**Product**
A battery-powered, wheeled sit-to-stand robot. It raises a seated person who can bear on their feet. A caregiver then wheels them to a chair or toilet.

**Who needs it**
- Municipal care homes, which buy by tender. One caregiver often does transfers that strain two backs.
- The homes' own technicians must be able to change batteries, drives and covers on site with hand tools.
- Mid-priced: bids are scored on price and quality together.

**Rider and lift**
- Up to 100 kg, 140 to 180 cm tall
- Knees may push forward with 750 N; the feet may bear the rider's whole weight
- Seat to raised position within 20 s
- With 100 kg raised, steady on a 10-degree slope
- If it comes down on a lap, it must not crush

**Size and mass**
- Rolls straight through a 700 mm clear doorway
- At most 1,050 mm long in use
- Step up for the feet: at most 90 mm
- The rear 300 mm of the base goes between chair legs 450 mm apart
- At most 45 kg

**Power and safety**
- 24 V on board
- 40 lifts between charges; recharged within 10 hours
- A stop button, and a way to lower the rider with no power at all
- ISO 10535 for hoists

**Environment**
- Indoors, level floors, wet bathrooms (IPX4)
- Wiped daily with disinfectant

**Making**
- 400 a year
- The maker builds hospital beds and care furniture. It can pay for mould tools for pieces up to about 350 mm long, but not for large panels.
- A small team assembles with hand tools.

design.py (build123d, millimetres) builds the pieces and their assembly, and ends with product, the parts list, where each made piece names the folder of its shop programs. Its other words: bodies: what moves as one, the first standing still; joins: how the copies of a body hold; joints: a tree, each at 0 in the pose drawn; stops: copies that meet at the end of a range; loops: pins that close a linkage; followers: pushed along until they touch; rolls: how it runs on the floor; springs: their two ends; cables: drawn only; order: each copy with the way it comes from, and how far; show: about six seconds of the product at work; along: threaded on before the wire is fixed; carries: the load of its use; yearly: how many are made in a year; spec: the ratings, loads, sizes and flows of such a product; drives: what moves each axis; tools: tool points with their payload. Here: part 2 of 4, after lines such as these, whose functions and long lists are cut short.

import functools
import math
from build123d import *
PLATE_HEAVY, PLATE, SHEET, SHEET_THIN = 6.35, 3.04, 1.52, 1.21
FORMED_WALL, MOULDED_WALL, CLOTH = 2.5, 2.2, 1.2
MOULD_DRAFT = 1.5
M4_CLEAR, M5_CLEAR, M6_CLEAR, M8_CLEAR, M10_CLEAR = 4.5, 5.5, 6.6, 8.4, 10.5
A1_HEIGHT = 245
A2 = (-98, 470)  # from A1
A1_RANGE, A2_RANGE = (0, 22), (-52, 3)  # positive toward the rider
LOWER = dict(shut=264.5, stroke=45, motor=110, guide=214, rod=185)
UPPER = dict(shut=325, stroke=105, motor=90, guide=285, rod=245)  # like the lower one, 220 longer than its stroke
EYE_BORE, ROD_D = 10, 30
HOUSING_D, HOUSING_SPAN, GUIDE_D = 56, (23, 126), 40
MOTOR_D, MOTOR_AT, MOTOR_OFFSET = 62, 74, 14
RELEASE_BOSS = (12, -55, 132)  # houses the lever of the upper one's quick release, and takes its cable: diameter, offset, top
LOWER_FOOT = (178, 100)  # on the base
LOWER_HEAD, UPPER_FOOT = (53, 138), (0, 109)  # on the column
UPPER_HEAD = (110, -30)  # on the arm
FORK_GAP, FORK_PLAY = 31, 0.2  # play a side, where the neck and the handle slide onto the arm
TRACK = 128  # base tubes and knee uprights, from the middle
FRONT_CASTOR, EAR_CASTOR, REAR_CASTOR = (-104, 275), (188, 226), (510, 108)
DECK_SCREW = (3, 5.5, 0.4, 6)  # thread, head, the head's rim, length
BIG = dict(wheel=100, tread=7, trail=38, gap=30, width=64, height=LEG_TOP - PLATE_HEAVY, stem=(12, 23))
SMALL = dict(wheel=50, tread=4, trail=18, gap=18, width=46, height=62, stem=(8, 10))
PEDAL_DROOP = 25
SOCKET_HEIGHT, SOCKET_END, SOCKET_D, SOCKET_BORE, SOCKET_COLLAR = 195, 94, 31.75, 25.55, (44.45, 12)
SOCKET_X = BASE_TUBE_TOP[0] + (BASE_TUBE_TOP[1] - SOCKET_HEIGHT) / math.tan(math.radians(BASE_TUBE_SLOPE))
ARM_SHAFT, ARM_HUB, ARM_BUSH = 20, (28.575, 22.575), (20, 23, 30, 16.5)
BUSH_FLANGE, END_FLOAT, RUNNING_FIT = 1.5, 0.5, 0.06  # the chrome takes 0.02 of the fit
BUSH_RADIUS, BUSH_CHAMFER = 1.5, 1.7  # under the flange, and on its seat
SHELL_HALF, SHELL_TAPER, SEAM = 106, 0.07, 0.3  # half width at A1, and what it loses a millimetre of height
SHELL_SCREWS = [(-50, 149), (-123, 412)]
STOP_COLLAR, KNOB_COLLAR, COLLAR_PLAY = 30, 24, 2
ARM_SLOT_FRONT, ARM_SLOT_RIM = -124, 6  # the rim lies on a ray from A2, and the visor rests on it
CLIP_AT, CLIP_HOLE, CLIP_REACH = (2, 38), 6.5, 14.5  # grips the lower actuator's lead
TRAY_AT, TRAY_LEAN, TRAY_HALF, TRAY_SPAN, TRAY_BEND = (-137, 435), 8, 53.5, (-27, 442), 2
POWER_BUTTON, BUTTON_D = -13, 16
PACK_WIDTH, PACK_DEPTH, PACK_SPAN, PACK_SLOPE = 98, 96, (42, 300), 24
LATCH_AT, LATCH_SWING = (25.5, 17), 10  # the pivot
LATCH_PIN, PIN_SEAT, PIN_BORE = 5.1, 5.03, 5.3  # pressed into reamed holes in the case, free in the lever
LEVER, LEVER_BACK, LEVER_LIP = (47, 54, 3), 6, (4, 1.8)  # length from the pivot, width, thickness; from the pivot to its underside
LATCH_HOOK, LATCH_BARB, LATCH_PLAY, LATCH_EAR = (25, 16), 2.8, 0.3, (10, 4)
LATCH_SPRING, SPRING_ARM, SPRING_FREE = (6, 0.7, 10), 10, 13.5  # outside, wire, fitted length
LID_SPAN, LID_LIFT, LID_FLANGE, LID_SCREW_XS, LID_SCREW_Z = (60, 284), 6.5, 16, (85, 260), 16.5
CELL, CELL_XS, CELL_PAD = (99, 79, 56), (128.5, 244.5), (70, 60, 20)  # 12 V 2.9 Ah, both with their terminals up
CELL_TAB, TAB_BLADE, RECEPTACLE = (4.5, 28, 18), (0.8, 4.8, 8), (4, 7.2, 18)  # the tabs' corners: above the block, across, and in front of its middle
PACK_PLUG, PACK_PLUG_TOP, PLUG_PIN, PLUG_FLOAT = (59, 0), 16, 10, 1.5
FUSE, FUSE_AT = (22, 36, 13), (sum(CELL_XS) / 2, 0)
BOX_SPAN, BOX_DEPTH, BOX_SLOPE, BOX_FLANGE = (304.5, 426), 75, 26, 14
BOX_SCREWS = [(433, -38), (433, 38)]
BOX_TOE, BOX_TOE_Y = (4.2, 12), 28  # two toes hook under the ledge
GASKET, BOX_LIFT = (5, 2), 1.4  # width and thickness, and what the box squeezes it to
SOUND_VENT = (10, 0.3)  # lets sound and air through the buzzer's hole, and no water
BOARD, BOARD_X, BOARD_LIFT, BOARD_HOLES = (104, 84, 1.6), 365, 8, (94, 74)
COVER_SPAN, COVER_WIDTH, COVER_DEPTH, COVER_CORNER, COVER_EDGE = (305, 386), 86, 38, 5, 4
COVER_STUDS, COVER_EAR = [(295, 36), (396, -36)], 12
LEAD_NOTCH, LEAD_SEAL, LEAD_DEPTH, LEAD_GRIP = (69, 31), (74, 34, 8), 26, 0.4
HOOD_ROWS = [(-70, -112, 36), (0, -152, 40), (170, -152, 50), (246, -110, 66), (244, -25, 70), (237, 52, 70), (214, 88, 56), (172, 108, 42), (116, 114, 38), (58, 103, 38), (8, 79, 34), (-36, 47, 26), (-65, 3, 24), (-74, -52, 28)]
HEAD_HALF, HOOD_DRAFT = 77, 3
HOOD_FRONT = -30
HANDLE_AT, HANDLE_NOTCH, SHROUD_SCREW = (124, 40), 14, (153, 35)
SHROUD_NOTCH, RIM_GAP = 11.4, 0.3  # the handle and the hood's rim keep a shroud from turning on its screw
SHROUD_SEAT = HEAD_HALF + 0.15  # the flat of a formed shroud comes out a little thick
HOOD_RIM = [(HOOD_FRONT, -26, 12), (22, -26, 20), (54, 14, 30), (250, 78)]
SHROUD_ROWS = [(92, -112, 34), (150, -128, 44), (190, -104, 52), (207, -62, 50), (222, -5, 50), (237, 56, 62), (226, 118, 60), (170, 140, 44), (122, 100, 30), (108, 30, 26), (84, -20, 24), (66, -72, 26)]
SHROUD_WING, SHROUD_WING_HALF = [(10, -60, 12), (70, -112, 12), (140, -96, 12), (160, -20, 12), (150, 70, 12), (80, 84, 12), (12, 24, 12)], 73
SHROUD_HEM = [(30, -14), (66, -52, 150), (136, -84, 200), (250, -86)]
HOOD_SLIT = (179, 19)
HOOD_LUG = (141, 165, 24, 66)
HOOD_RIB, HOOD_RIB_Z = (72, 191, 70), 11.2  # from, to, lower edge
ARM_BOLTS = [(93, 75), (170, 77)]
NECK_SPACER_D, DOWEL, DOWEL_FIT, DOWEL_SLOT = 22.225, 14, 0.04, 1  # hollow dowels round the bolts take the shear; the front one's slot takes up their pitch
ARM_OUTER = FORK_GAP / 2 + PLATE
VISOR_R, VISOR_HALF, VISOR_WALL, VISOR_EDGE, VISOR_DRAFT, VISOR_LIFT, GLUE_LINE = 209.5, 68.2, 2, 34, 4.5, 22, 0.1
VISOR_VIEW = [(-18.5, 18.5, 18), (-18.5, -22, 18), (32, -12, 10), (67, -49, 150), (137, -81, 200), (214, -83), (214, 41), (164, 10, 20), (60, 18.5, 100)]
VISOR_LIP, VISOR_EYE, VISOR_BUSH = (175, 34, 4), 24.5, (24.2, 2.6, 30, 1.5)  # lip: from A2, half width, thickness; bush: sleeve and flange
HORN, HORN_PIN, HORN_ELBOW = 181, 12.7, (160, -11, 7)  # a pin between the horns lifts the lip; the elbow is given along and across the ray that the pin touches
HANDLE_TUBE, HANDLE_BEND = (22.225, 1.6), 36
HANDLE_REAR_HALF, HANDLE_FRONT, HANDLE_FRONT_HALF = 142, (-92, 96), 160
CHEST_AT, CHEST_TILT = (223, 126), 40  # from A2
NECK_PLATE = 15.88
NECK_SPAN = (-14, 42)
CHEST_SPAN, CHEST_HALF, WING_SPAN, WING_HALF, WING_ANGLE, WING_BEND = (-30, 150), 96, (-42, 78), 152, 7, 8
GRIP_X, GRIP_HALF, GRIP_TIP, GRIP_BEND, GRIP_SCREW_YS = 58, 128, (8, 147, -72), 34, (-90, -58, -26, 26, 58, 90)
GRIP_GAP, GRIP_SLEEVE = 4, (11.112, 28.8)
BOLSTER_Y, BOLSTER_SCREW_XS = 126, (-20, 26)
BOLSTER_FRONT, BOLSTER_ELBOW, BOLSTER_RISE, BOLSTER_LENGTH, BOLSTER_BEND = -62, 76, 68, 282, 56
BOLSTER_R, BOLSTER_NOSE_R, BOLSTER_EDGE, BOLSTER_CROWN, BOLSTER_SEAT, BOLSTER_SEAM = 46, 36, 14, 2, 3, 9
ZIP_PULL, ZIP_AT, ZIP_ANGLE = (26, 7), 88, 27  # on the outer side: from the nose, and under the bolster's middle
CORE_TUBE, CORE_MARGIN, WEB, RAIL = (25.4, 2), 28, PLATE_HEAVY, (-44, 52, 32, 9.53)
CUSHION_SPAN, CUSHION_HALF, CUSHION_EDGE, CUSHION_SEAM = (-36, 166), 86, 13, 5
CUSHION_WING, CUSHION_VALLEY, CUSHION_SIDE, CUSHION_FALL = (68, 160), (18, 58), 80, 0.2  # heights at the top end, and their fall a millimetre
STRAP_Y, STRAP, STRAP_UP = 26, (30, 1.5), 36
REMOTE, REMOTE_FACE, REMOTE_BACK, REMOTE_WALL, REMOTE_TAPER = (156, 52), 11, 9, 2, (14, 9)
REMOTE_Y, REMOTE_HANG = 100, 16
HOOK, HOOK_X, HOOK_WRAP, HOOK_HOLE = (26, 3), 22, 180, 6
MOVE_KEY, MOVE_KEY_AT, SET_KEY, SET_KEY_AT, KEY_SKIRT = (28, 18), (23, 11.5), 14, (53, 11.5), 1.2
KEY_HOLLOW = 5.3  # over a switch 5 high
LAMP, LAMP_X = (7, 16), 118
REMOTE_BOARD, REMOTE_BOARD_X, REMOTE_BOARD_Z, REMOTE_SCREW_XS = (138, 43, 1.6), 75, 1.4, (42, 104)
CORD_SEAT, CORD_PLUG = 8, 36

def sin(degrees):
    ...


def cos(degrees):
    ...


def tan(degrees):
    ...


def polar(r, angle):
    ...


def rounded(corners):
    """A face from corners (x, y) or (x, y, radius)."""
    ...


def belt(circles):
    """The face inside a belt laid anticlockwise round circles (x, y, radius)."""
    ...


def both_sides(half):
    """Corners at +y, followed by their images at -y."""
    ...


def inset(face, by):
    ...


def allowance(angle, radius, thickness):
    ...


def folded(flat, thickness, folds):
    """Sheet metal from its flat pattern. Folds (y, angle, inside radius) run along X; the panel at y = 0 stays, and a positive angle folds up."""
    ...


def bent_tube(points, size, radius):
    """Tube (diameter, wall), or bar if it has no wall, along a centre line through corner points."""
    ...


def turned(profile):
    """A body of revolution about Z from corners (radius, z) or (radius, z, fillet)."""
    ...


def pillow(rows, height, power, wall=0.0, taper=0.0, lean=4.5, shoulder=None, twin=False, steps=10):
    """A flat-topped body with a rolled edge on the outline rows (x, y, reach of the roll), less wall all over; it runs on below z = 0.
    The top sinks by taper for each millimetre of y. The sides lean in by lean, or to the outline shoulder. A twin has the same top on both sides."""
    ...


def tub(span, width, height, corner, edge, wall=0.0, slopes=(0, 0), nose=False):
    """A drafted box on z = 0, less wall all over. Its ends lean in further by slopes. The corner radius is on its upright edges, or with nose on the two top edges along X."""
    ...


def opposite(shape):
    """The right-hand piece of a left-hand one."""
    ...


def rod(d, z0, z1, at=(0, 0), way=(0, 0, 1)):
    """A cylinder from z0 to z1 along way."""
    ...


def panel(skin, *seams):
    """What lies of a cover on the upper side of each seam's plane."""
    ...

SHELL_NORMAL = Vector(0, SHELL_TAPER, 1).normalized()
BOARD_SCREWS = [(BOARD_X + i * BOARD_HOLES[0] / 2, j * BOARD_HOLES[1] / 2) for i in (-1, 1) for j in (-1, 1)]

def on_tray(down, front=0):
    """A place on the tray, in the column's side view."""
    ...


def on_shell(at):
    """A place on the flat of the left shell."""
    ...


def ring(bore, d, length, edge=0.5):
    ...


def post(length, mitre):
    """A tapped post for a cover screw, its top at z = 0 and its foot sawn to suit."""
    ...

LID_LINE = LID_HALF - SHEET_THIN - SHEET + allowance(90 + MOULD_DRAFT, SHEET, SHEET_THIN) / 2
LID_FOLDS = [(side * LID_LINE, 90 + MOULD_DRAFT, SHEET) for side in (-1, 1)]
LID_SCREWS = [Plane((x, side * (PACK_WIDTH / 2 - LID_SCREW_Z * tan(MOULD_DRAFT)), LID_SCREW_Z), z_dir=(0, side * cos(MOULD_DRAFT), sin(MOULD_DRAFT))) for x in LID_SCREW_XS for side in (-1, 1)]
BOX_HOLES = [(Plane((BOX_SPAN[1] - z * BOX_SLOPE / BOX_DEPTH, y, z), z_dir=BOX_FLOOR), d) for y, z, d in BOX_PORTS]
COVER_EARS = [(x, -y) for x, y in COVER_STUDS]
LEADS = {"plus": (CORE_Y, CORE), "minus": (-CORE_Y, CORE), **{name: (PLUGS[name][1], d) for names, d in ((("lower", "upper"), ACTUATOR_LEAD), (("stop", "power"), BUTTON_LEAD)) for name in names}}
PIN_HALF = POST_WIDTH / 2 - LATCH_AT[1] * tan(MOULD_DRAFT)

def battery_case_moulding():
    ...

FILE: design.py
def make_battery_case():
    with BuildPart() as part:
        add(battery_case_moulding())
        add([p * rod(3.2, -5, 1) for p in LID_SCREWS], mode=Mode.SUBTRACT)
        add(rod(PIN_SEAT, -PIN_HALF - 1, PIN_HALF + 1, (LATCH_AT[0], 0, LATCH_AT[1]), (0, 1, 0)), mode=Mode.SUBTRACT)
    return part.part


@functools.cache
def latch_moulding():
    """X runs from the pivot to the lever's tip, Z from its underside toward the grip."""
    length, half, thick = LEVER[0], LEVER[1] / 2, LEVER[2]
    tail, hook, catch = -LATCH_HOOK[0], LATCH_HOOK[1] / 2, -LATCH_AT[1] - SHEET - LATCH_PLAY
    with BuildPart() as part:
        with BuildSketch():
            add(rounded(both_sides([(tail, hook, 1), (-14, hook, 2), (-7, half, 2), (length, half, 6)])))
        extrude(amount=thick)
        with BuildSketch(Plane.XY.offset(thick)):
            with Locations(*[(0, side * (half - LATCH_EAR[1] / 2 - 0.5)) for side in (-1, 1)]):
                Rectangle(*LATCH_EAR)
        extrude(amount=LEVER_BACK - thick + LATCH_EAR[0] / 2, taper=2)
        with BuildSketch(Plane.XZ):
            Polygon((tail, thick), (catch, thick), (catch, thick + LATCH_BARB), (catch - 0.8, thick + LATCH_BARB), align=None)
        extrude(amount=hook - 1.5, both=True)
        with BuildSketch():
            with Locations((length - LEVER_LIP[0] / 2 - 0.5, 0)):
                RectangleRounded(LEVER_LIP[0], LEVER[1] - 10, 1.5)
        extrude(amount=-LEVER_LIP[1])
        with BuildSketch():  # the spring's peg
            with Locations((-SPRING_ARM, 0)):
                Circle(LATCH_SPRING[0] / 2 - LATCH_SPRING[1] - 0.1)
        extrude(amount=-4, taper=5)
    return part.part


def make_pack_latch():
    with BuildPart() as part:
        add(latch_moulding())
        add(rod(PIN_BORE, -LEVER[1], LEVER[1], (0, 0, LEVER_BACK), (0, 1, 0)), mode=Mode.SUBTRACT)
    return part.part


def make_latch_pin():
    with BuildPart() as part:
        with BuildSketch():
            Circle(LATCH_PIN / 2)
        extrude(amount=PIN_HALF, both=True)
    return part.part


def make_latch_spring():
    d, wire, length = LATCH_SPRING
    return make_washer(d - 2 * wire, d, length)


def lid_flat():
    half = LID_LINE + LID_FLANGE - SHEET
    with BuildSketch() as flat:
        add(rounded(both_sides([(PACK_PLUG[0] - 14, 16, 6), (LID_SPAN[0], 30, 3), (LID_SPAN[0], half, 3), (LID_SPAN[1], half, 3)])))
        with Locations(PACK_PLUG):
            Circle(BUTTON_D / 2 + 0.1, mode=Mode.SUBTRACT)
    return flat.face()


def make_battery_lid():
    with BuildPart() as part:
        add(folded(lid_flat(), SHEET_THIN, LID_FOLDS))
        add([Pos(0, 0, -LID_LIFT) * (p * rod(2.2, -5, 1)) for p in LID_SCREWS], mode=Mode.SUBTRACT)
    return part.part


def make_cell_pad():  # squeezed by a quarter
    with BuildPart() as part:
        with BuildSketch():
            RectangleRounded(*CELL_PAD[:2], 4)
        extrude(amount=CELL_PAD[2])
    return part.part


@functools.cache
def box_body():
    with BuildPart() as part:
        add(tub(BOX_SPAN, PACK_WIDTH, BOX_DEPTH, 10, 9, slopes=(0, BOX_SLOPE)))
        with BuildSketch():
            with Locations((BOX_SPAN[1], 0)):
                RectangleRounded(2 * BOX_FLANGE, PACK_WIDTH - 7, 5)
            with Locations((BOX_SPAN[0], -BOX_TOE_Y), (BOX_SPAN[0], BOX_TOE_Y)):
                RectangleRounded(2 * BOX_TOE[0], BOX_TOE[1], 1.5)
        extrude(amount=MOULDED_WALL)
    return part.part


@functools.cache
def control_box_moulding():
    with BuildPart() as part:
        add(box_body())
        add([rod(9, -BOX_LIFT, 0, at) for at in BOX_SCREWS])  # feet that limit the gasket's squeeze
        add([tub(BOX_SPAN, PACK_WIDTH, BOX_DEPTH, 10, 9, MOULDED_WALL, (0, BOX_SLOPE))] + [rod(4.5, -BOX_LIFT, MOULDED_WALL, at) for at in BOX_SCREWS], mode=Mode.SUBTRACT)
    return part.part


def make_control_box():
    with BuildPart() as part:
        add(control_box_moulding())
        add([p * rod(d, -4, 1) for p, d in BOX_HOLES], mode=Mode.SUBTRACT)
    return part.part


def gasket(span, width, corner, sill=0):
    """It lies under the rim of a box, and is wider by the sill at its lower end."""
    length, width, rim = span[1] - span[0] + 1, width + 1, GASKET[0]
    with BuildPart() as part:
        with BuildSketch():
            RectangleRounded(length, width, corner)
            with Locations((-sill / 2, 0)):
                RectangleRounded(length - 2 * rim - sill, width - 2 * rim, max(corner - rim, 2), mode=Mode.SUBTRACT)
        extrude(amount=GASKET[1])
    return part.part


def make_box_gasket():
    return gasket(BOX_SPAN, PACK_WIDTH, 10)


def make_cover_gasket():  # the lead seal stands on its sill
    return gasket(COVER_SPAN, COVER_WIDTH, COVER_CORNER, LEAD_SEAL[2] - 2)


@functools.cache
def plug_cover_body():
    with BuildPart() as part:
        add(tub(COVER_SPAN, COVER_WIDTH, COVER_DEPTH, COVER_CORNER, COVER_EDGE))
        with BuildSketch():
            for (x, y), end in zip(COVER_EARS, COVER_SPAN):
                add(belt([(x, y, COVER_EAR / 2), (end, y - math.copysign(2, y), COVER_EAR / 2 + 1)]))
        extrude(amount=MOULDED_WALL)
    return part.part


def make_plug_cover():
    width, height = LEAD_NOTCH
    with BuildPart() as part:
        add(plug_cover_body())
        add([rod(8, -BOX_LIFT, 0, at) for at in COVER_EARS])  # feet that limit the gasket's squeeze
        add([tub(COVER_SPAN, COVER_WIDTH, COVER_DEPTH, COVER_CORNER, COVER_EDGE, MOULDED_WALL)] + [rod(M4_CLEAR, -BOX_LIFT, MOULDED_WALL, at) for at in COVER_EARS], mode=Mode.SUBTRACT)
        with BuildSketch(Plane.YZ.offset(COVER_SPAN[1])):
            add(rounded([(-width / 2, 0), (width / 2, 0), (width / 2 - height * tan(1), height, 2), (height * tan(1) - width / 2, height, 2)]))
        extrude(amount=-2 * MOULDED_WALL, mode=Mode.SUBTRACT)
    return part.part


def make_lead_seal():
    """Its holes are tight on the leads. The slits that lead to them close again, and are left undrawn"""
    with BuildPart() as part:
        with BuildSketch():
            Rectangle(*LEAD_SEAL[:2], align=(Align.CENTER, Align.MIN))
            for y, d in LEADS.values():
                with Locations((y, LEAD_DEPTH)):
                    Circle((d - LEAD_GRIP) / 2, mode=Mode.SUBTRACT)
        extrude(amount=LEAD_SEAL[2])
    return part.part


def bare_board(size, holes, d):
    with BuildPart() as part:
        with BuildSketch():
            Rectangle(*size[:2])
            with Locations(*holes):
                Circle(d / 2, mode=Mode.SUBTRACT)
        extrude(amount=size[2])
    return part.part


def make_control_board():
    return bare_board(BOARD, [(x - BOARD_X, y) for x, y in BOARD_SCREWS], 3.2)


# ---------------------------------------------------------------- Arm

TAB_INNER = ARM_OUTER + FORK_PLAY
TAB_OUTER = TAB_INNER + PLATE
HOOD_HALF = HEAD_HALF + HOOD_LUG[3] * tan(HOOD_DRAFT)
ARM_POST = HEAD_HALF - 2 * FORMED_WALL - TAB_OUTER
HANDLE_HALF_PATH = [(*HANDLE_AT, TAB_OUTER), (*HANDLE_AT, HANDLE_REAR_HALF), (*HANDLE_FRONT, HANDLE_FRONT_HALF)]
HANDLE_PATH = HANDLE_HALF_PATH + [(x, y, -z) for x, y, z in reversed(HANDLE_HALF_PATH)]
DOWEL_LINE = math.degrees(math.atan2(ARM_BOLTS[1][1] - ARM_BOLTS[0][1], ARM_BOLTS[1][0] - ARM_BOLTS[0][0]))
HORN_RAY = ARM_SLOT_RIM + A2_RANGE[0] + VISOR_LIFT
HORN_CIRCLES = [(*tuple(Vector(x, y).rotate(Axis.Z, HORN_RAY))[:2], r) for x, y, r in (HORN_ELBOW, (HORN, -HORN_PIN / 2, HORN_PIN / 2 - 1))]


def dowel_slot():
    with BuildSketch() as slot:
        with Locations(ARM_BOLTS[0]):
            SlotCenterToCenter(DOWEL_SLOT, DOWEL, rotation=DOWEL_LINE)
    return slot.face()


def make_arm_cheek():
    with BuildPart() as part:
        with BuildSketch():
            add(belt([(0, 0, 22), (*UPPER_HEAD, 17), (*ARM_BOLTS[1], 16), (*ARM_BOLTS[0], 16)]))
            add([belt([(UPPER_HEAD[0] + 8, UPPER_HEAD[1], 11), HORN_CIRCLES[0]]), belt(HORN_CIRCLES)])  # the horn that lifts the visor
            add([rounded([(40, 8, 7), (102, -8, 8), (140, 52, 8), (92, 52, 8)]), dowel_slot()], mode=Mode.SUBTRACT)
            for at, d in (((0, 0), ARM_HUB[0] + 0.3), (UPPER_HEAD, EYE_BORE), (ARM_BOLTS[1], DOWEL)):
                with Locations(at):
                    Circle(d / 2, mode=Mode.SUBTRACT)
        extrude(amount=PLATE)
    return part.part


def make_horn_pin():
    with BuildPart() as part:
        with BuildSketch():
            Circle(HORN_PIN / 2)
        extrude(amount=FORK_GAP / 2, both=True)
    return part.part


def visor_body(wall=0.0):
    """The drum that the visor is cut from; it runs on below z = 0."""
    r, top = VISOR_R - wall / cos(VISOR_DRAFT), VISOR_HALF - wall
    return turned([(0, -10), (r + 10 * tan(VISOR_DRAFT), -10), (r - top * tan(VISOR_DRAFT), top, VISOR_EDGE - wall), (0, top)])


@functools.cache
def make_left_visor():
    with BuildPart() as part:
        extrude(Pos(0, 0, GLUE_LINE / 2) * rounded(VISOR_VIEW), VISOR_HALF, (0, 0, 1))
        add(Rot(0, 0, 180) * visor_body(), mode=Mode.INTERSECT)
        add([Rot(0, 0, 180) * visor_body(VISOR_WALL), rod(VISOR_EYE, 0, VISOR_HALF)], mode=Mode.SUBTRACT)
    return part.part


def make_right_visor():
    return opposite(make_left_visor())


def make_visor_lip():  # bonded across both halves; it lies on the neck's rim or on the horns' pin
    start, half, thickness = VISOR_LIP
    r = math.sqrt((VISOR_R - VISOR_WALL / cos(VISOR_DRAFT)) ** 2 - thickness ** 2)
    with BuildPart() as part:
        with BuildSketch():
            add(rounded([(start, -half, 6), (r - half * tan(VISOR_DRAFT), -half), (r, 0), (r - half * tan(VISOR_DRAFT), half), (start, half, 6)]))
        extrude(amount=thickness)
    return part.part


def make_visor_bush():  # bolted to the arm shaft's end, it keeps the shaft in and is the visor's pivot
    d, length, flange, thickness = VISOR_BUSH
    return turned([(M8_CLEAR / 2, 0), (d / 2 - 0.3, 0), (d / 2, 0.3), (d / 2, length), (flange / 2, length), (flange / 2, length + thickness), (M8_CLEAR / 2, length + thickness)])


def make_push_handle():
    return bent_tube(HANDLE_PATH, HANDLE_TUBE, HANDLE_BEND)


def make_handle_tab():
    with BuildPart() as part:
        with BuildSketch():
            add(belt([(*HANDLE_AT, 18), (*SHROUD_SCREW, 12), (*ARM_BOLTS[1], 15), (*ARM_BOLTS[0], 15)]))
            for at, d in ((HANDLE_AT, 6), *((at, M10_CLEAR) for at in ARM_BOLTS)):
                with Locations(at):
                    Circle(d / 2, mode=Mode.SUBTRACT)
        extrude(amount=PLATE)
    return part.part


def make_arm_post():
    return post(ARM_POST, 0)


def make_neck_spacer():
    return ring(DOWEL, NECK_SPACER_D, (FORK_GAP - NECK_PLATE) / 2 - FORK_PLAY, 1)


def make_neck_dowel():  # shorter than the stack that its bolt clamps
    r, bore, half = (DOWEL - DOWEL_FIT) / 2, M10_CLEAR / 2, ARM_OUTER - 2 * FORK_PLAY
    return turned(both_sides([(r, half - 0.5), (r - 0.5, half), (bore, half)]))


@functools.cache
def hood_body(wall=0.0):
    return pillow(HOOD_ROWS, HOOD_HALF, 2.8, wall, tan(HOOD_DRAFT), lean=0, twin=True, steps=8)


def above_rim(gap, notch):
    """The side view of the hood's share of the head; gap moves its edge down."""
    with BuildSketch() as view:
        with Locations((0, -gap)):
            add(rounded([*HOOD_RIM, (HOOD_RIM[-1][0], 160), (HOOD_FRONT, 160)]))
        with Locations(HANDLE_AT):
            Circle(HANDLE_NOTCH if notch == Mode.SUBTRACT else SHROUD_NOTCH, mode=notch)
    return view.face()


def hood_slit():
    x, half = HOOD_SLIT[0], HOOD_SLIT[1] / 2
    return rounded([(x, -half, half - 0.1), (270, -half), (270, half), (x, half, half - 0.1)])


def make_hood():
    with BuildPart() as part:
        add(hood_body())
        add(hood_body(FORMED_WALL), mode=Mode.SUBTRACT)
        extrude(above_rim(0, Mode.SUBTRACT), 100, (0, 0, 1), both=True, mode=Mode.INTERSECT)
        extrude(Plane.XZ * hood_slit(), 150, (0, 1, 0), mode=Mode.SUBTRACT)
    return part.part


def make_hood_lug():
    x0, x1, y0, y1 = HOOD_LUG
    with BuildPart() as part:
        with BuildSketch():
            add(rounded([(x0, y0, 5), (x1, y0, 5), (x1, y1 - 4, 5), (x0, y1, 5)]))
            with Locations(SHROUD_SCREW):
                Circle(M5_CLEAR / 2, mode=Mode.SUBTRACT)
        extrude(amount=FORMED_WALL)
    return part.part


def make_hood_rib():  # its two slots drop over the neck's spacers, so that the hood can't turn on its screws
    x0, x1, y = HOOD_RIB
    r, z = NECK_SPACER_D / 2 + 0.15, HOOD_RIB_Z + FORMED_WALL
    with BuildPart() as part:
        with BuildSketch():
            add(Pos(0, 0, -z) * hood_body(FORMED_WALL).intersect(Plane.XY.offset(z)).faces()[0])
            add(rounded([(x0, y, 3), (x1, y, 3), (x1, 150), (x0, 150)]), mode=Mode.INTERSECT)
            add([belt([(*at, r), (at[0], y - 30, r + 1)]) for at in ARM_BOLTS], mode=Mode.SUBTRACT)
        extrude(amount=FORMED_WALL)
    return part.part


@functools.cache
def shroud_body(wall=0.0):
    return pillow(SHROUD_ROWS, HEAD_HALF, 2.8, wall, lean=3).fuse(pillow(SHROUD_WING, SHROUD_WING_HALF, 4, wall, lean=4))


def shroud_view():
    with BuildSketch() as view:
        add(rounded([*SHROUD_HEM, (SHROUD_HEM[-1][0], 100), (SHROUD_HEM[0][0], 100)]))
        add(above_rim(RIM_GAP, Mode.ADD), mode=Mode.SUBTRACT)
    return view.face()


@functools.cache
def make_left_shroud():
    with BuildPart() as part:
        add(shroud_body())
        add(shroud_body(FORMED_WALL), mode=Mode.SUBTRACT)
        extrude(Pos(0, 0, SEAM) * shroud_view(), 100, (0, 0, 1), mode=Mode.INTERSECT)
        add(rod(M5_CLEAR, HEAD_HALF - 8, HEAD_HALF + 2, SHROUD_SCREW), mode=Mode.SUBTRACT)
    return part.part


def make_right_shroud():
    return opposite(make_left_shroud())


# ---------------------------------------------------------------- Chest support

WING_ZONE = allowance(WING_ANGLE, WING_BEND, PLATE_HEAVY)
CHEST_FOLDS = [(side * CHEST_HALF, -WING_ANGLE, WING_BEND) for side in (-1, 1)]
GRIP_Z = -HANDLE_TUBE[0] / 2 - GRIP_GAP
GRIP_PATH = [(GRIP_TIP[0], -GRIP_TIP[1], GRIP_TIP[2]), (GRIP_X, -GRIP_HALF, GRIP_Z), (GRIP_X, GRIP_HALF, GRIP_Z), GRIP_TIP]
GRIP_HOLE = math.ceil(2 * GRIP_SLEEVE[0]) / 2
STRAP_SCREW_X = CHEST_SPAN[0] + 12


def on_chest(down, out=0):
    """A place on the chest plate, in the arm's side view."""
    return (CHEST_AT[0] + down * cos(CHEST_TILT) + out * sin(CHEST_TILT), CHEST_AT[1] - down * sin(CHEST_TILT) + out * cos(CHEST_TILT))


def make_neck_plate():
    (x0, y0), (x1, y1) = ARM_BOLTS
    with BuildPart() as part:
        with BuildSketch():
            add(rounded([(x0 - 16, y0 - 16, 14), (x1 + 40, y1 - 22, 50), on_chest(NECK_SPAN[1]), on_chest(NECK_SPAN[0]), (x1 + 22, y1 + 22, 20), (x0 - 16, y0 + 16, 14)]))
            with Locations(*ARM_BOLTS):
                Circle(DOWEL / 2, mode=Mode.SUBTRACT)
        extrude(amount=NECK_PLATE)
    return part.part


def chest_flat():
    edge = CHEST_HALF - 6
    half = [(CHEST_SPAN[0], edge + 12), (WING_SPAN[0], BOLSTER_Y - 16, 4), (WING_SPAN[0], WING_HALF, 12), (WING_SPAN[1], WING_HALF, 12), (WING_SPAN[1], edge - 8, 8), (CHEST_SPAN[1], 66, 20)]
    with BuildSketch() as flat:
        add(rounded(both_sides(half)))
        with Locations((112, 0)):
            RectangleRounded(46, 96, 14, mode=Mode.SUBTRACT)
        with Locations(*[(x, side * BOLSTER_Y) for x in BOLSTER_SCREW_XS for side in (-1, 1)]):
            Circle(9 / 2, mode=Mode.SUBTRACT)
    return flat.face()


CHEST_TAPS = [((GRIP_X, y), 6) for y in GRIP_SCREW_YS] + [((STRAP_SCREW_X, side * STRAP_Y), 4) for side in (-1, 1)]


def make_chest_plate():
    with BuildPart() as part:
        add(folded(chest_flat(), PLATE_HEAVY, CHEST_FOLDS))
        add([rod(d, 0, PLATE_HEAVY, at) for at, d in CHEST_TAPS], mode=Mode.SUBTRACT)
    return part.part


def make_rider_grip():
    with BuildPart() as part:
        add(bent_tube(GRIP_PATH, HANDLE_TUBE, GRIP_BEND))
        add([rod(GRIP_HOLE, -32, 0, (GRIP_X, y)) for y in GRIP_SCREW_YS], mode=Mode.SUBTRACT)
    return part.part


def make_grip_sleeve():
    """Welded through the grip, so that the screw clamps solid steel."""
    return ring(M6_CLEAR, *GRIP_SLEEVE)


# A bolster is drawn in the plane of its bend: X along the rail, Y up from it. Its short leg is a cone that lies flat on the rail.
BOLSTER_CONE = math.degrees(math.atan((BOLSTER_R - BOLSTER_NOSE_R) / (BOLSTER_ELBOW - BOLSTER_FRONT - 34)))
BOLSTER_NOSE = Vector(BOLSTER_FRONT, BOLSTER_NOSE_R * cos(BOLSTER_CONE) - BOLSTER_SEAT)
BOLSTER_CORNER = BOLSTER_NOSE + Vector(1, tan(BOLSTER_CONE)) * (BOLSTER_ELBOW - BOLSTER_FRONT)
SHORT_WAY, LONG_WAY = Vector(*polar(1, BOLSTER_CONE)), Vector(*polar(1, BOLSTER_RISE))
BOLSTER_TANGENT = BOLSTER_BEND * tan((BOLSTER_RISE - BOLSTER_CONE) / 2)
ZIP_SLOPE = (BOLSTER_R - BOLSTER_NOSE_R) / ((BOLSTER_CORNER - BOLSTER_NOSE).length - BOLSTER_TANGENT)
CORE_PATH = [tuple(BOLSTER_NOSE + SHORT_WAY * 14), tuple(BOLSTER_CORNER), tuple(BOLSTER_CORNER + LONG_WAY * (BOLSTER_LENGTH - CORE_MARGIN))]


@functools.cache
def half_bolster(wall=0.0):
    """The half at +Z, whole along its underside."""
    big, small, edge = BOLSTER_R - wall, BOLSTER_NOSE_R - wall, BOLSTER_EDGE - wall
    start, end = BOLSTER_CORNER - SHORT_WAY * BOLSTER_TANGENT, BOLSTER_CORNER + LONG_WAY * BOLSTER_TANGENT
    short, long = (start - BOLSTER_NOSE).length - wall, BOLSTER_LENGTH - BOLSTER_TANGENT - wall
    with BuildPart() as part:
        for at, way, profile in ((start, SHORT_WAY, [(-short - BOLSTER_CROWN, 0), (0, 0), (0, big), (-short, small, edge)]), (end, LONG_WAY, [(0, 0), (long + BOLSTER_CROWN, 0), (long, big, edge), (0, big)])):
            revolve(Plane(at, x_dir=way, z_dir=(0, 0, 1)) * rounded(profile), Axis(at, way), 180)
        across = SHORT_WAY.rotate(Axis.Z, 90)
        arch = Face(Wire([Edge.make_three_point_arc(start - across * big, start + Vector(0, 0, big), start + across * big), Edge.make_line(start + across * big, start - across * big)]))
        revolve(arch, Axis(start + across * BOLSTER_BEND, (0, 0, 1)), BOLSTER_RISE - BOLSTER_CONE)
    return part.part


ABOVE_RAIL = Plane((0, 0, 0), z_dir=(0, 1, 0))
NOSE_SEAM, TIP_SEAM = Plane.YZ.offset(BOLSTER_FRONT + BOLSTER_SEAM), Plane(BOLSTER_CORNER + LONG_WAY * (BOLSTER_LENGTH - BOLSTER_SEAM), z_dir=LONG_WAY)


@functools.cache
def bolster_skin(wall=0.0):
    with BuildPart() as part:
        add(half_bolster(wall))
        add(half_bolster(wall + CLOTH), mode=Mode.SUBTRACT)
        split(bisect_by=ABOVE_RAIL)
    return part.part


@functools.cache
def make_left_bolster_cover():
    return panel(bolster_skin(), NOSE_SEAM)


def bolster_cap(skin, seam):
    """A round panel across an end of both halves."""
    half = panel(skin, seam)
    with BuildPart() as part:
        add([half, opposite(half)])
    return part.part


def make_bolster_nose():
    return bolster_cap(bolster_skin(), -NOSE_SEAM)


def make_bolster_tip():  # top-stitched over the ends of the halves
    return bolster_cap(bolster_skin(-CLOTH), TIP_SEAM)


def make_right_bolster_cover():
    return opposite(make_left_bolster_cover())


def make_zip_pull():
    with BuildPart() as part:
        with BuildSketch():
            RectangleRounded(*ZIP_PULL, 2)
        extrude(amount=STRAP[1])
    return part.part


def web_outline(play=0.0):
    x0, x1 = RAIL[0] + 4 - play, RAIL[1] - 6 + play

    def top(x):
        return BOLSTER_NOSE.Y + (x - BOLSTER_NOSE.X) * tan(BOLSTER_CONE) - CORE_TUBE[0] / 2 / cos(BOLSTER_CONE) + 8 * play

    return rounded([(x0, -play), (x1, -play), (x1, top(x1)), (x0, top(x0))])


@functools.cache
def bolster_filling():
    with BuildPart() as part:
        add(half_bolster(CLOTH + 0.2))
        split(bisect_by=ABOVE_RAIL)
    return part.part


@functools.cache
def make_left_bolster_foam():
    with BuildPart() as part:
        add(bolster_filling())
        with BuildLine() as path:
            FilletPolyline(*CORE_PATH, radius=BOLSTER_BEND)
        with BuildSketch(Plane(CORE_PATH[0], z_dir=SHORT_WAY)):
            Circle(CORE_TUBE[0] / 2 + 0.05)
        sweep(path=path.wire(), mode=Mode.SUBTRACT)
        extrude(web_outline(0.5), WEB / 2 + 0.5, mode=Mode.SUBTRACT)
    return part.part


def make_right_bolster_foam():
    return opposite(make_left_bolster_foam())


def make_bolster_core():
    return bent_tube(CORE_PATH, CORE_TUBE, BOLSTER_BEND)


def make_bolster_web():
    with BuildPart() as part:
        with BuildSketch():
            add(web_outline())
            with Locations(*[(x, 0) for x in BOLSTER_SCREW_XS]):  # clear of the tapped holes
                Circle(9, mode=Mode.SUBTRACT)
        extrude(amount=WEB)
    return part.part


def make_bolster_rail():
    x0, x1, width, thickness = RAIL
    with BuildPart() as part:
        with BuildSketch():
            add(rounded(both_sides([(x0, width / 2, 6), (x1, width / 2, 6)])))
            with Locations(*[(x, 0) for x in BOLSTER_SCREW_XS]):
                Circle(8 / 2, mode=Mode.SUBTRACT)
        extrude(amount=thickness)
    return part.part

@functools.cache
def cushion_body(wall=0.0):
    """Two wings with a valley between them for the breastbone, both falling toward the belly. It runs on below z = 0."""
    x0, x1 = CUSHION_SPAN[0] + wall, CUSHION_SPAN[1] - wall
    half = [(CUSHION_HALF, -200), (CUSHION_HALF, CUSHION_SIDE, 40), (*CUSHION_WING, CUSHION_EDGE + 2), (*CUSHION_VALLEY, 26)]
    section = rounded(half + [(-c[0], *c[1:]) for c in reversed(half)])
    with BuildPart() as part:
        extrude(Plane.YZ.offset(CUSHION_SPAN[0]) * (inset(section, wall) if wall else section), 300, (1, 0, -CUSHION_FALL), both=True)
        with BuildSketch(Plane.XY.offset(-12)):
            add(rounded(both_sides([(x0, 200), (x1, 200)])))
        extrude(amount=200, mode=Mode.INTERSECT)
        ends = part.faces().filter_by(Plane.YZ)
        fillet([e for f in ends for e in f.edges() if e.center().Z > -11], CUSHION_EDGE - wall)
    return part.part


CUSHION_SEAMS = [Plane.YZ.offset(CUSHION_SPAN[0] + CUSHION_SEAM), -Plane.YZ.offset(CUSHION_SPAN[1] - CUSHION_SEAM)]


@functools.cache
def cushion_skin():
    with BuildPart() as part:
        add(cushion_body())
        add(cushion_body(CLOTH), mode=Mode.SUBTRACT)
        split(bisect_by=Plane.XY)
    return part.part


def make_chest_cover():
    """The band over both wings and the valley, sewn between two end panels."""
    return panel(cushion_skin(), *CUSHION_SEAMS)


def make_upper_chest_panel():
    return panel(cushion_skin(), -CUSHION_SEAMS[0])


def make_lower_chest_panel():
    return panel(cushion_skin(), -CUSHION_SEAMS[1])


def make_chest_foam():
    with BuildPart() as part:
        add(cushion_body(CLOTH + 0.2))
        split(bisect_by=Plane.XY)
    return part.part


def make_chest_backing():  # its hook-and-loop tape toward the plate is left undrawn
    with BuildPart() as part:
        with BuildSketch():
            add(rounded(both_sides([(x, CUSHION_HALF, CUSHION_EDGE) for x in CUSHION_SPAN])))
        extrude(amount=CLOTH)
    return part.part


STRAP_BEND = 3
STRAP_FOLDS = [(STRAP_SCREW_X - CUSHION_SPAN[0] - STRAP_BEND + allowance(90, STRAP_BEND, STRAP[1]) / 2, 90, STRAP_BEND)]


def strap_flat():
    end = STRAP_FOLDS[0][0] + allowance(90, STRAP_BEND, STRAP[1]) / 2 - STRAP_BEND + PLATE_HEAVY + STRAP_UP
    with BuildSketch() as flat:
        add(rounded([(-STRAP[0] / 2, -10, 3), (STRAP[0] / 2, -10, 3), (STRAP[0] / 2, end, 1), (-STRAP[0] / 2, end, 1)]))
        Circle(M4_CLEAR / 2, mode=Mode.SUBTRACT)
    return flat.face()


def make_cushion_strap():
    with BuildPart() as part:
        add(folded(strap_flat(), STRAP[1], STRAP_FOLDS))
    return part.part


# ---------------------------------------------------------------- Remote

REMOTE_TOP = REMOTE_BOARD_Z + REMOTE_BOARD[2]
REMOTE_ROOF = REMOTE_FACE - REMOTE_WALL
MOVE_KEYS = [(MOVE_KEY_AT[0], side * MOVE_KEY_AT[1]) for side in (-1, 1)]
SET_KEYS = [(SET_KEY_AT[0], side * SET_KEY_AT[1]) for side in (-1, 1)]
REMOTE_SCREWS = [(x, 0) for x in REMOTE_SCREW_XS]
HOOK_R = HANDLE_TUBE[0] / 2 + 0.2
HOOK_ARC = allowance(HOOK_WRAP, HOOK_R, HOOK[1])
HOOK_FOLDS = [(1 + HOOK_ARC / 2, HOOK_WRAP, HOOK_R)]


@functools.cache
def remote_body(height, wall=0.0):
    """Its lower end tapers toward the cord."""
    length, half = REMOTE[0], REMOTE[1] / 2
    outline = rounded(both_sides([(length, half - REMOTE_TAPER[1], 7), (length - REMOTE_TAPER[0], half, 14), (0, half, 9)]))
    with BuildPart() as part:
        with BuildSketch():
            add(inset(outline, wall) if wall else outline)
        extrude(amount=height - wall, taper=MOULD_DRAFT)
        fillet(part.faces().sort_by(Axis.Z)[-1].edges(), 3 - wall)
    return part.part


def remote_windows():
    with BuildSketch() as windows:
        with Locations(*MOVE_KEYS):
            RectangleRounded(MOVE_KEY[0] + 0.6, MOVE_KEY[1] + 0.6, 3.3)
        with Locations(*SET_KEYS):
            Circle(SET_KEY / 2 + 0.3)
        with Locations((LAMP_X, 0)):
            RectangleRounded(*LAMP, 2)
    return windows.sketch


def cord_seat():
    return rod(CORD_SEAT, REMOTE[0] - 4, REMOTE[0] + 1, way=(1, 0, 0))


@functools.cache
def make_remote_front():
    with BuildPart() as part:
        add(remote_body(REMOTE_FACE))
        add([remote_body(REMOTE_FACE, REMOTE_WALL), cord_seat()], mode=Mode.SUBTRACT)
        extrude(remote_windows(), REMOTE_FACE, (0, 0, 1), mode=Mode.SUBTRACT)
        add([Pos(*at, REMOTE_TOP) * Solid.make_cone(2.3, 2.45, REMOTE_ROOF - REMOTE_TOP + 0.5) for at in REMOTE_SCREWS])
        add([rod(1.7, REMOTE_TOP, REMOTE_ROOF + 0.4, at) for at in REMOTE_SCREWS], mode=Mode.SUBTRACT)
    return part.part


def remote_wells():
    return [Pos(*at, 1.4) * Solid.make_cone(2.4, 2.6, REMOTE_BACK) for at in REMOTE_SCREWS]


@functools.cache
def make_remote_back():
    """Drawn with its outside up."""
    with BuildPart() as part:
        add(remote_body(REMOTE_BACK))
        add([remote_body(REMOTE_BACK, REMOTE_WALL), cord_seat()], mode=Mode.SUBTRACT)
        add([Pos(*at, -REMOTE_BOARD_Z) * Solid.make_cone(3.8, 4.1, REMOTE_BACK + REMOTE_BOARD_Z - 1) for at in REMOTE_SCREWS])
        add(remote_wells() + [rod(2.5, -2, 2, at) for at in REMOTE_SCREWS], mode=Mode.SUBTRACT)
    return part.part


def make_remote_board():
    return bare_board(REMOTE_BOARD, [(x - REMOTE_BOARD_X, y) for x, y in REMOTE_SCREWS], 2.7)


KEY_STEP = REMOTE_ROOF - REMOTE_TOP
KEY_HEIGHT = KEY_STEP + REMOTE_WALL + 1


def make_move_key(hollow=True):
    """A silicone key whose skirt is caught between the board and the remote's face; it is hollow over its switch."""
    with BuildPart() as part:
        for grow, height in ((KEY_SKIRT, KEY_STEP), (0, KEY_HEIGHT)):
            with BuildSketch():
                RectangleRounded(MOVE_KEY[0] + 2 * grow, MOVE_KEY[1] + 2 * grow, 3 + grow)
            extrude(amount=height)
        fillet(part.faces().sort_by(Axis.Z)[-1].edges(), 0.8)
        if hollow:
            with BuildSketch():
                RectangleRounded(MOVE_KEY[0] - 2, MOVE_KEY[1] - 2, 2)
            extrude(amount=KEY_HOLLOW, mode=Mode.SUBTRACT)
    return part.part


def make_set_key(hollow=True):
    r = SET_KEY / 2
    under = [(0, KEY_HOLLOW), (r - 1, KEY_HOLLOW), (r - 1, 0)] if hollow else [(0, 0)]
    return turned(under + [(r + KEY_SKIRT, 0), (r + KEY_SKIRT, KEY_STEP), (r, KEY_STEP), (r, KEY_HEIGHT, 0.8), (0, KEY_HEIGHT)])


def make_lamp_window():
    with BuildPart() as part:
        with BuildSketch():
            RectangleRounded(LAMP[0] - 0.1, LAMP[1] - 0.1, 1.95)
        extrude(amount=REMOTE_WALL)
    return part.part


def hook_flat():
    with BuildSketch() as flat:
        add(rounded([(-HOOK[0] / 2, -40, 4), (HOOK[0] / 2, -40, 4), (HOOK[0] / 2, HOOK_ARC + 7, 4), (-HOOK[0] / 2, HOOK_ARC + 7, 4)]))
        with Locations((0, HOOK_X + 1 - REMOTE_SCREW_XS[0])):  # over the upper case screw
            Circle(HOOK_HOLE / 2, mode=Mode.SUBTRACT)
    return flat.face()


def make_remote_hook():
    with BuildPart() as part:
        add(folded(hook_flat(), HOOK[1], HOOK_FOLDS))
    return part.part


# ---------------------------------------------------------------- Bought units and standard parts

def actuator_case(unit):
    """Along Z from its foot pin, which lies along Y; the motor points to -X."""
    (z0, z1), r, end = HOUSING_SPAN, HOUSING_D / 2, unit["guide"]
    with BuildPart() as part:
        add(turned([(0, z0), (r - 3, z0, 6), (r, MOTOR_AT, 40), (r - 2, z1 - 8), (r - 0.5, z1 - 8), (r - 0.5, z1, 3), (GUIDE_D / 2, z1), (GUIDE_D / 2, end - 7), (GUIDE_D / 2 + 1.5, end - 7), (GUIDE_D / 2 + 1.5, end, 2), (0, end)]))
        add(Plane((0, MOTOR_OFFSET, MOTOR_AT), z_dir=(-1, 0, 0)) * turned([(0, -16), (MOTOR_D / 2 - 6, -16, 8), (MOTOR_D / 2 + 1, 22), (MOTOR_D / 2 + 1, 34), (MOTOR_D / 2, 34), (MOTOR_D / 2 - 1, unit["motor"], 6), (0, unit["motor"])]))
        with BuildSketch(Plane.XZ):
            add(rounded([(-14, -14, 13), (14, -14, 13), (14, z0 + 2), (-14, z0 + 2)]))
            Circle(EYE_BORE / 2 + 0.02, mode=Mode.SUBTRACT)
        extrude(amount=ROD_D / 2, both=True)
        with Locations((0, 0, 3)):
            Box(30, PLATE_HEAVY + 0.5, 38, mode=Mode.SUBTRACT)
        add(rod(ROD_D + 0.2, unit["shut"] - unit["rod"] - 1, end), mode=Mode.SUBTRACT)
    return part.part


def make_actuator_case():
    return actuator_case(LOWER)


def make_upper_actuator_case():
    d, x, top = RELEASE_BOSS
    with BuildPart() as part:
        add(actuator_case(UPPER))
        with BuildSketch(Plane.XY.offset(MOTOR_AT)):
            add(belt([(x, 0, d / 2 + 2), (-HOUSING_D / 2, 0, d)]))
        extrude(amount=top - MOTOR_AT - 10)
        add(rod(d, MOTOR_AT, top, (x, 0)))
    return part.part


def make_actuator_rod(unit):
    """Along Z, with its eye at the origin."""
    r = ROD_D / 2
    with BuildPart() as part:
        add(turned([(0, -unit["rod"]), (r, -unit["rod"]), (r, 13, 5), (0, 13)]))
        add(rod(EYE_BORE + 0.04, -20, 20, way=(0, 1, 0)), mode=Mode.SUBTRACT)
    return part.part


def castor_stem(c):
    d, length = c["stem"]
    return turned([(0, c["height"] - 34), (d / 2 - 1, c["height"] - 34), (d / 2 - 1, c["height"] - 4), (d, c["height"] - 4), (d, c["height"]), (d / 2, c["height"]), (d / 2, c["height"] + length), (0, c["height"] + length)])


def castor_body(c):
    """It swivels about Z, on the floor at z = 0, and trails toward +X."""
    r, half, top = c["wheel"] / 2, c["gap"] / 2 - 1, c["height"] - 4.1
    with BuildPart() as part:
        with BuildSketch(Plane.XZ):
            add(belt([(c["trail"], r, r - 4), (c["trail"] + 0.3 * r, top - 0.3 * r, 0.25 * r), (2, top - 2, 2)]))
        extrude(amount=half, both=True)
        add(rod(2 * half - 0.2, r, top))
        add([rod(c["stem"][0] - 1.9, top - 31, top + 1), rod(r / 5 + 0.1, -50, 50, (c["trail"], 0, r), (0, 1, 0))], mode=Mode.SUBTRACT)
    return part.part


def castor_wheels(c):
    """The twin wheels on their axle, which lies along Z."""
    r, inner, outer = c["wheel"] / 2 - c["tread"], c["gap"] / 2, c["width"] / 2
    return turned(both_sides([(c["wheel"] / 20, inner), (r, inner), (r, outer - 1.5, 1), (0.5 * r, outer, r), (0, outer)]))


def castor_tyre(c):
    r, inner, outer = c["wheel"] / 2, c["gap"] / 2, c["width"] / 2 - 2.5
    return turned([(r - c["tread"], inner), (r, inner, c["tread"] / 2), (r, outer, c["tread"] / 2), (r - c["tread"], outer)])


def make_brake_pedal():
    x, z = BIG["trail"] + 0.55 * BIG["wheel"] / 2, BIG["height"] - 4.1 - 0.3 * BIG["wheel"] / 2
    with BuildPart() as part:
        with BuildSketch(Plane((x, 0, z - 3), x_dir=(cos(PEDAL_DROOP), 0, -sin(PEDAL_DROOP)), z_dir=(sin(PEDAL_DROOP), 0, cos(PEDAL_DROOP)))):
            add(rounded(both_sides([(-4, 13), (14, 13, 6), (22, 21, 8), (42, 21, 14)])))
        extrude(amount=7)
        add(castor_body(BIG), mode=Mode.SUBTRACT)
    return part.part


def make_bush(size):  # drawn as pressed into its H7 seat
    bore, d, flange, length = size
    return turned([(bore / 2, BUSH_FLANGE - length), (d / 2, BUSH_FLANGE - length), (d / 2, 0, BUSH_RADIUS), (flange / 2, 0), (flange / 2, BUSH_FLANGE), (bore / 2, BUSH_FLANGE, BUSH_RADIUS + BUSH_FLANGE)])


HEXAGONS = {4: 7, 8: 13, 10: 16, 12: 18}


def hexagon(across, z0, z1):
    with BuildPart() as part:
        with BuildSketch(Plane.XY.offset(z0)):
            RegularPolygon(across / 2, 6, major_radius=False)
        extrude(amount=z1 - z0)
    return part.part


def make_hex_bolt(d, length):  # ISO 4017
    return hexagon(HEXAGONS[d], 0, {8: 5.3, 10: 6.4, 12: 7.5}[d]).fuse(rod(d, -length, 0))


def make_nut(d, height, across=None):  # ISO 4032, ISO 4035, and panel nuts
    return hexagon(across or HEXAGONS[d], 0, height).cut(rod(d, 0, height))


def make_lock_nut(d):  # ISO 7040
    height, top = {10: (8.4, 11.4), 12: (10.8, 14.4)}[d]
    return make_nut(d, height).fuse(make_washer(d, HEXAGONS[d] - 1.1, top))


def make_cap_screw(d, length):  # ISO 4762
    head, key_size = {5: (8.5, 4), 6: (10, 5), 8: (13, 6)}[d]
    return turned([(0, -length), (d / 2, -length), (d / 2, 0), (head / 2, 0), (head / 2, d, d / 10), (0, d)]).cut(hexagon(key_size, 0.45 * d, d))


def make_button_screw():  # ISO 7380 M6 x 20
    return turned([(0, -20), (3, -20), (3, 0), (5.25, 0), (5.25, 0.5), (4.3, 2, 5), (2.2, 3.3), (0, 3.3)]).cut(hexagon(4, 1.2, 3.3))


def make_thumb_screw():  # DIN 653 M4 x 8; its knurl is left undrawn
    return turned([(0, -8), (2, -8), (2, 0), (7.6, 0), (8, 0.4), (8, 3.1), (7.6, 3.5), (0, 3.5)])


def make_set_screw():  # ISO 4026 M6 x 6
    return turned([(0, -6), (2.4, -6), (3, -5.4), (3, 0), (0, 0)]).cut(hexagon(3, -2.3, 0))


def make_deck_screw():
    """Its top is flush with the footplate; the sealing ring under its head is left undrawn"""
    d, head, rim, length = DECK_SCREW
    return turned([(0, -length), (d / 2, -length), (d / 2, (d - head) / 2 - rim), (head / 2, -rim), (head / 2, 0), (0, 0)]).cut(hexagon(2, -1, 0))


def make_pan_screw(d, length):  # ISO 7045, and tapping screws
    head, height = {2.2: (4.2, 1.8), 2.9: (5.5, 2.4), 3: (5.6, 2.4), 4: (8, 3.1), 5: (9.5, 3.7)}[d]
    return turned([(0, -length), (d / 2, -length), (d / 2, 0), (head / 2, 0), (head / 2, height, 0.55 * height), (0, height)])


def make_washer(bore, d, thickness):  # ISO 7089
    return rod(d, 0, thickness).cut(rod(bore, 0, thickness))


def make_e_clip():  # DIN 6799 8
    return make_washer(8, 16, 1).cut(Solid.extrude(rounded(both_sides([(0, 3.2), (9, 3.2)])), (0, 0, 1)))


def make_clinch_nut():
    return turned([(2, -0.9), (2.7, -0.9), (2.7, 0), (3.95, 0), (3.95, 2), (2, 2)])


def make_bolt_cap():
    """A dome that is pushed over an M12 hexagon; the ribs that grip it are drawn as a tight socket"""
    return turned([(8.7, 0), (13, 0), (13, 2), (12, 3), (11.5, 21, 8), (0, 21), (0, 17.5), (6.5, 17.5), (8.7, 15)]).cut(hexagon(HEXAGONS[12] - 0.08, 0, 11.2))


def make_screw_cap():  # its lip is drawn as a tight bore
    return turned([(4.72, 0), (8, 0), (7.5, 6.5, 4.5), (0, 6.5), (0, 3.9), (4.72, 3.9)])


def make_tube_plug():
    r = HANDLE_TUBE[0] / 2
    shank = r - HANDLE_TUBE[1] + 0.25
    return turned([(0, -12), (shank - 1, -12), (shank, -10), (shank, 0), (r, 0), (r, 4, 3), (0, 4)])


def make_cable_clip():
    """Its split arrowhead snaps through a plate under z = 0; its eye lies along X."""
    r, neck = CLIP_HOLE / 2 - 0.1, -PLATE - 0.2
    with BuildPart() as part:
        add(turned([(0, neck - 3), (r - 0.6, neck - 3), (r + 0.5, neck), (r, neck), (r, 0), (7, 0), (7, 2), (3.5, 3), (3.5, CLIP_REACH), (0, CLIP_REACH)]))
        add(rod(10, -4, 4, (0, 0, CLIP_REACH), (1, 0, 0)))
        add(rod(6.2, -4, 4, (0, 0, CLIP_REACH), (1, 0, 0)), mode=Mode.SUBTRACT)
        Box(10, 3.6, 8, align=(Align.CENTER, Align.CENTER, Align.MAX), mode=Mode.SUBTRACT)
    return part.part


def cell_tab(side):
    """Where a tab's blade starts, pointing to -Z."""
    return Pos(-CELL[0] / 2 - CELL_TAB[0], side * CELL_TAB[1], CELL_TAB[2])


def make_cell():
    with BuildPart() as part:
        Box(*CELL)
        fillet(part.edges().filter_by(Axis.X), 3)
        with Locations(cell_tab(-1), cell_tab(1)):
            Box(*TAB_BLADE, align=(Align.CENTER, Align.CENTER, Align.MAX))
            Box(CELL_TAB[0], TAB_BLADE[1], TAB_BLADE[0], align=(Align.MIN, Align.CENTER, Align.MAX))
    return part.part


def make_tab_receptacle():
    """Its mouth lies at z = 0; the springs that grip the blade are drawn as a tight slot"""
    with BuildPart() as part:
        Box(*RECEPTACLE, align=(Align.CENTER, Align.CENTER, Align.MAX))
        fillet(part.edges().filter_by(Axis.Z), 1.5)
        Box(TAB_BLADE[0] - 0.04, TAB_BLADE[1] - 0.04, TAB_BLADE[2], align=(Align.CENTER, Align.CENTER, Align.MAX), mode=Mode.SUBTRACT)
    return part.part


def make_pack_plug():
    r, pin = BUTTON_D / 2, PLUG_PIN / 2
    return turned([(0, -12), (r - 1, -12), (r - 1, -9), (r, -9), (r, 0), (10, 0), (10, 2), (pin, 2), (pin, PACK_PLUG_TOP - 1.5), (pin - 1, PACK_PLUG_TOP), (0, PACK_PLUG_TOP)])


def make_pack_socket():
    """Its contacts float, so it is wider than the plug."""
    r, floor, bore = BUTTON_D / 2, PACK_PLUG_TOP - LID_LIFT, PLUG_PIN / 2 + PLUG_FLOAT
    return turned([(bore + 0.8, -2), (10, -2), (10, 0), (r, 0), (r, 8), (r - 0.5, 8), (r - 0.5, 14), (0, 14), (0, floor), (bore, floor), (bore, -1)])


def make_pack_fuse():
    with BuildPart() as part:
        Box(*FUSE, align=(Align.CENTER, Align.CENTER, Align.MIN))
        fillet(part.edges().filter_by(Axis.Z), 3)
    return part.part


def make_power_button():
    return turned([(0, -24), (BUTTON_D / 2 - 1, -24), (BUTTON_D / 2 - 1, -14), (BUTTON_D / 2, -14), (BUTTON_D / 2, 0), (10, 0), (10, 9, 1), (8, 9), (8, 14, 4), (0, 14)])


def make_stop_button():
    return turned([(0, -28), (BUTTON_D / 2 - 0.5, -28), (BUTTON_D / 2 - 0.5, -14), (BUTTON_D / 2, -14), (BUTTON_D / 2, 0), (STOP_COLLAR / 2, 0), (STOP_COLLAR / 2, 6), (7, 6), (7, 12), (15, 12), (15, 22, 6), (0, 22)])


def make_release_knob():
    r = BUTTON_D / 2
    return turned([(0, -24), (4.5, -24), (4.5, -12), (r, -12), (r, 0), (KNOB_COLLAR / 2, 0), (KNOB_COLLAR / 2, 6), (4, 6), (4, 14), (12, 16), (12, 22, 3), (0, 22)])


def make_remote_socket():
    """Its coupling thread stands out in front of the flange."""
    r = BUTTON_D / 2
    return turned([(0, -13), (r - 1.5, -13), (r - 1.5, -8), (r, -8), (r, 0), (9.5, 0), (9.5, 2), (r, 2), (r, 8), (0, 8)])


def make_cord_plug():
    """It stands on the socket's flange."""
    r = BUTTON_D / 2
    return turned([(r, 0), (9.25, 0), (9.25, 11), (7.5, 11), (7.5, 26), (4, CORD_PLUG), (0, CORD_PLUG), (0, 6.5), (r, 6.5)])


def make_charge_socket():
    return turned([(0, -13), (3.25, -13), (3.25, -8), (4, -8), (4, 0), (5, 0), (5, 2), (2.8, 2), (2.8, -7), (0, -7)])


def make_sound_vent():
    return rod(SOUND_VENT[0], 0, SOUND_VENT[1])


def make_cord_guard():
    """A cone with ribs, so that it bends."""
    r = CORD_SEAT / 2
    with BuildPart() as part:
        add(turned([(2.3, -REMOTE_WALL - 2.3), (r + 1.5, -REMOTE_WALL - 2.3), (r + 1.5, -REMOTE_WALL - 0.3), (r, -REMOTE_WALL - 0.3), (r, 0.1), (r + 3, 0.1), (3.4, 22), (2.3, 22)]))
        add([Pos(0, 0, z) * make_washer(6.6, 20, 1.5) for z in range(5, 18, 4)], mode=Mode.SUBTRACT)
    return part.part


# ---------------------------------------------------------------- Frames

SIDES = (-1, 1)  # left, right
SIDE_VIEW = Rot(90, 0, 0)
OVER = Rot(180, 0, 0)
COLUMN = Pos(0, 0, A1_HEIGHT) * SIDE_VIEW
ARM = COLUMN * Pos(*A2)
TRAY = COLUMN * Plane(on_tray(0), x_dir=(sin(TRAY_LEAN), -cos(TRAY_LEAN), 0), z_dir=(-cos(TRAY_LEAN), -sin(TRAY_LEAN), 0)).location
RECESS = TRAY * Pos(0, 0, SHEET)
CHEST = ARM * Pos(*CHEST_AT) * Rot(-90, 0, 0) * Rot(0, CHEST_TILT, 0)
CUSHION = CHEST * Pos(0, 0, PLATE_HEAVY + CLOTH)
HANDLE_BAR = ARM * Pos(*HANDLE_FRONT, -REMOTE_Y)
REMOTE_FRAME = HANDLE_BAR * Plane((0, 0, 0), x_dir=(sin(REMOTE_HANG), -cos(REMOTE_HANG), 0), z_dir=(-cos(REMOTE_HANG), -sin(REMOTE_HANG), 0)).location * Pos(-HOOK_X, 0, REMOTE_BACK + HOOK[1] + HOOK_R)


def spot(frame, *at):
    """A place in a frame, in the robot's coordinates."""
    return (frame * Pos(*at)).position


def way(frame, *along):
    return spot(frame, *along) - frame.position


def outward(frame, at, side, distance):
    """In a side view: at a distance to one side, with Z pointing outward."""
    return frame * Pos(*at, -side * distance) * (OVER if side > 0 else Location())


def plates(frame, inner, thickness):
    """Two copies of a flat piece, their inner faces at a distance from the middle."""
    return [frame * Pos(0, 0, inner), frame * Pos(0, 0, -inner - thickness)]


def shell_frame(at, side, depth=0):
    """On the flat of a shell, Z pointing outward."""
    p, n = on_shell(at) - SHELL_NORMAL * depth, SHELL_NORMAL
    return COLUMN * Plane((p.X, p.Y, -side * p.Z), x_dir=(0, -n.Z, -side * n.Y), z_dir=(0, n.Y, -side * n.Z)).location


def wing(side):
    """Under a wing of the chest plate, on the bolster's line."""
    return CHEST * Pos(0, side * (CHEST_HALF - WING_ZONE / 2), -WING_BEND) * Rot(-side * WING_ANGLE, 0, 0) * Pos(0, side * (BOLSTER_Y - CHEST_HALF - WING_ZONE / 2), WING_BEND)


def actuator(foot, head):
    """The frames of an actuator's case and rod between two pins."""
    along = (head - foot).normalized()
    return [Plane(at, x_dir=Vector(0, 1, 0).cross(along), z_dir=along).location for at in (foot, head)]


ACTUATORS = [actuator(spot(SIDE_VIEW, *LOWER_FOOT), spot(COLUMN, *LOWER_HEAD)), actuator(spot(COLUMN, *UPPER_FOOT), spot(ARM, *UPPER_HEAD))]
FORKS = [(COLUMN, LOWER_HEAD), (COLUMN, UPPER_FOOT), (ARM, UPPER_HEAD)]
BOLSTERS = [wing(side) * Pos(0, 0, PLATE_HEAVY + RAIL[3]) * SIDE_VIEW for side in SIDES]
BIG_CASTORS = [Pos(FRONT_CASTOR[0], side * FRONT_CASTOR[1]) * Rot(0, 0, 180) for side in SIDES]
SMALL_CASTORS = [Pos(x, side * y) * Rot(0, 0, swivel) for (x, y), side, swivel in ((EAR_CASTOR, -1, 235), (EAR_CASTOR, 1, 180), (REAR_CASTOR, -1, 180), (REAR_CASTOR, 1, 180))]
BIG_AXLES = [c * Pos(BIG["trail"], 0, BIG["wheel"] / 2) * SIDE_VIEW for c in BIG_CASTORS]
SMALL_AXLES = [c * Pos(SMALL["trail"], 0, SMALL["wheel"] / 2) * SIDE_VIEW for c in SMALL_CASTORS]
COVER_SCREWS = [shell_frame(at, side) for side in SIDES for at in SHELL_SCREWS] + [outward(ARM, SHROUD_SCREW, side, SHROUD_SEAT) for side in SIDES]
SOCKETS = [Plane((SOCKET_X, side * TRACK, SOCKET_HEIGHT), x_dir=(0, 0, 1), z_dir=(1, 0, 0)).location for side in SIDES]
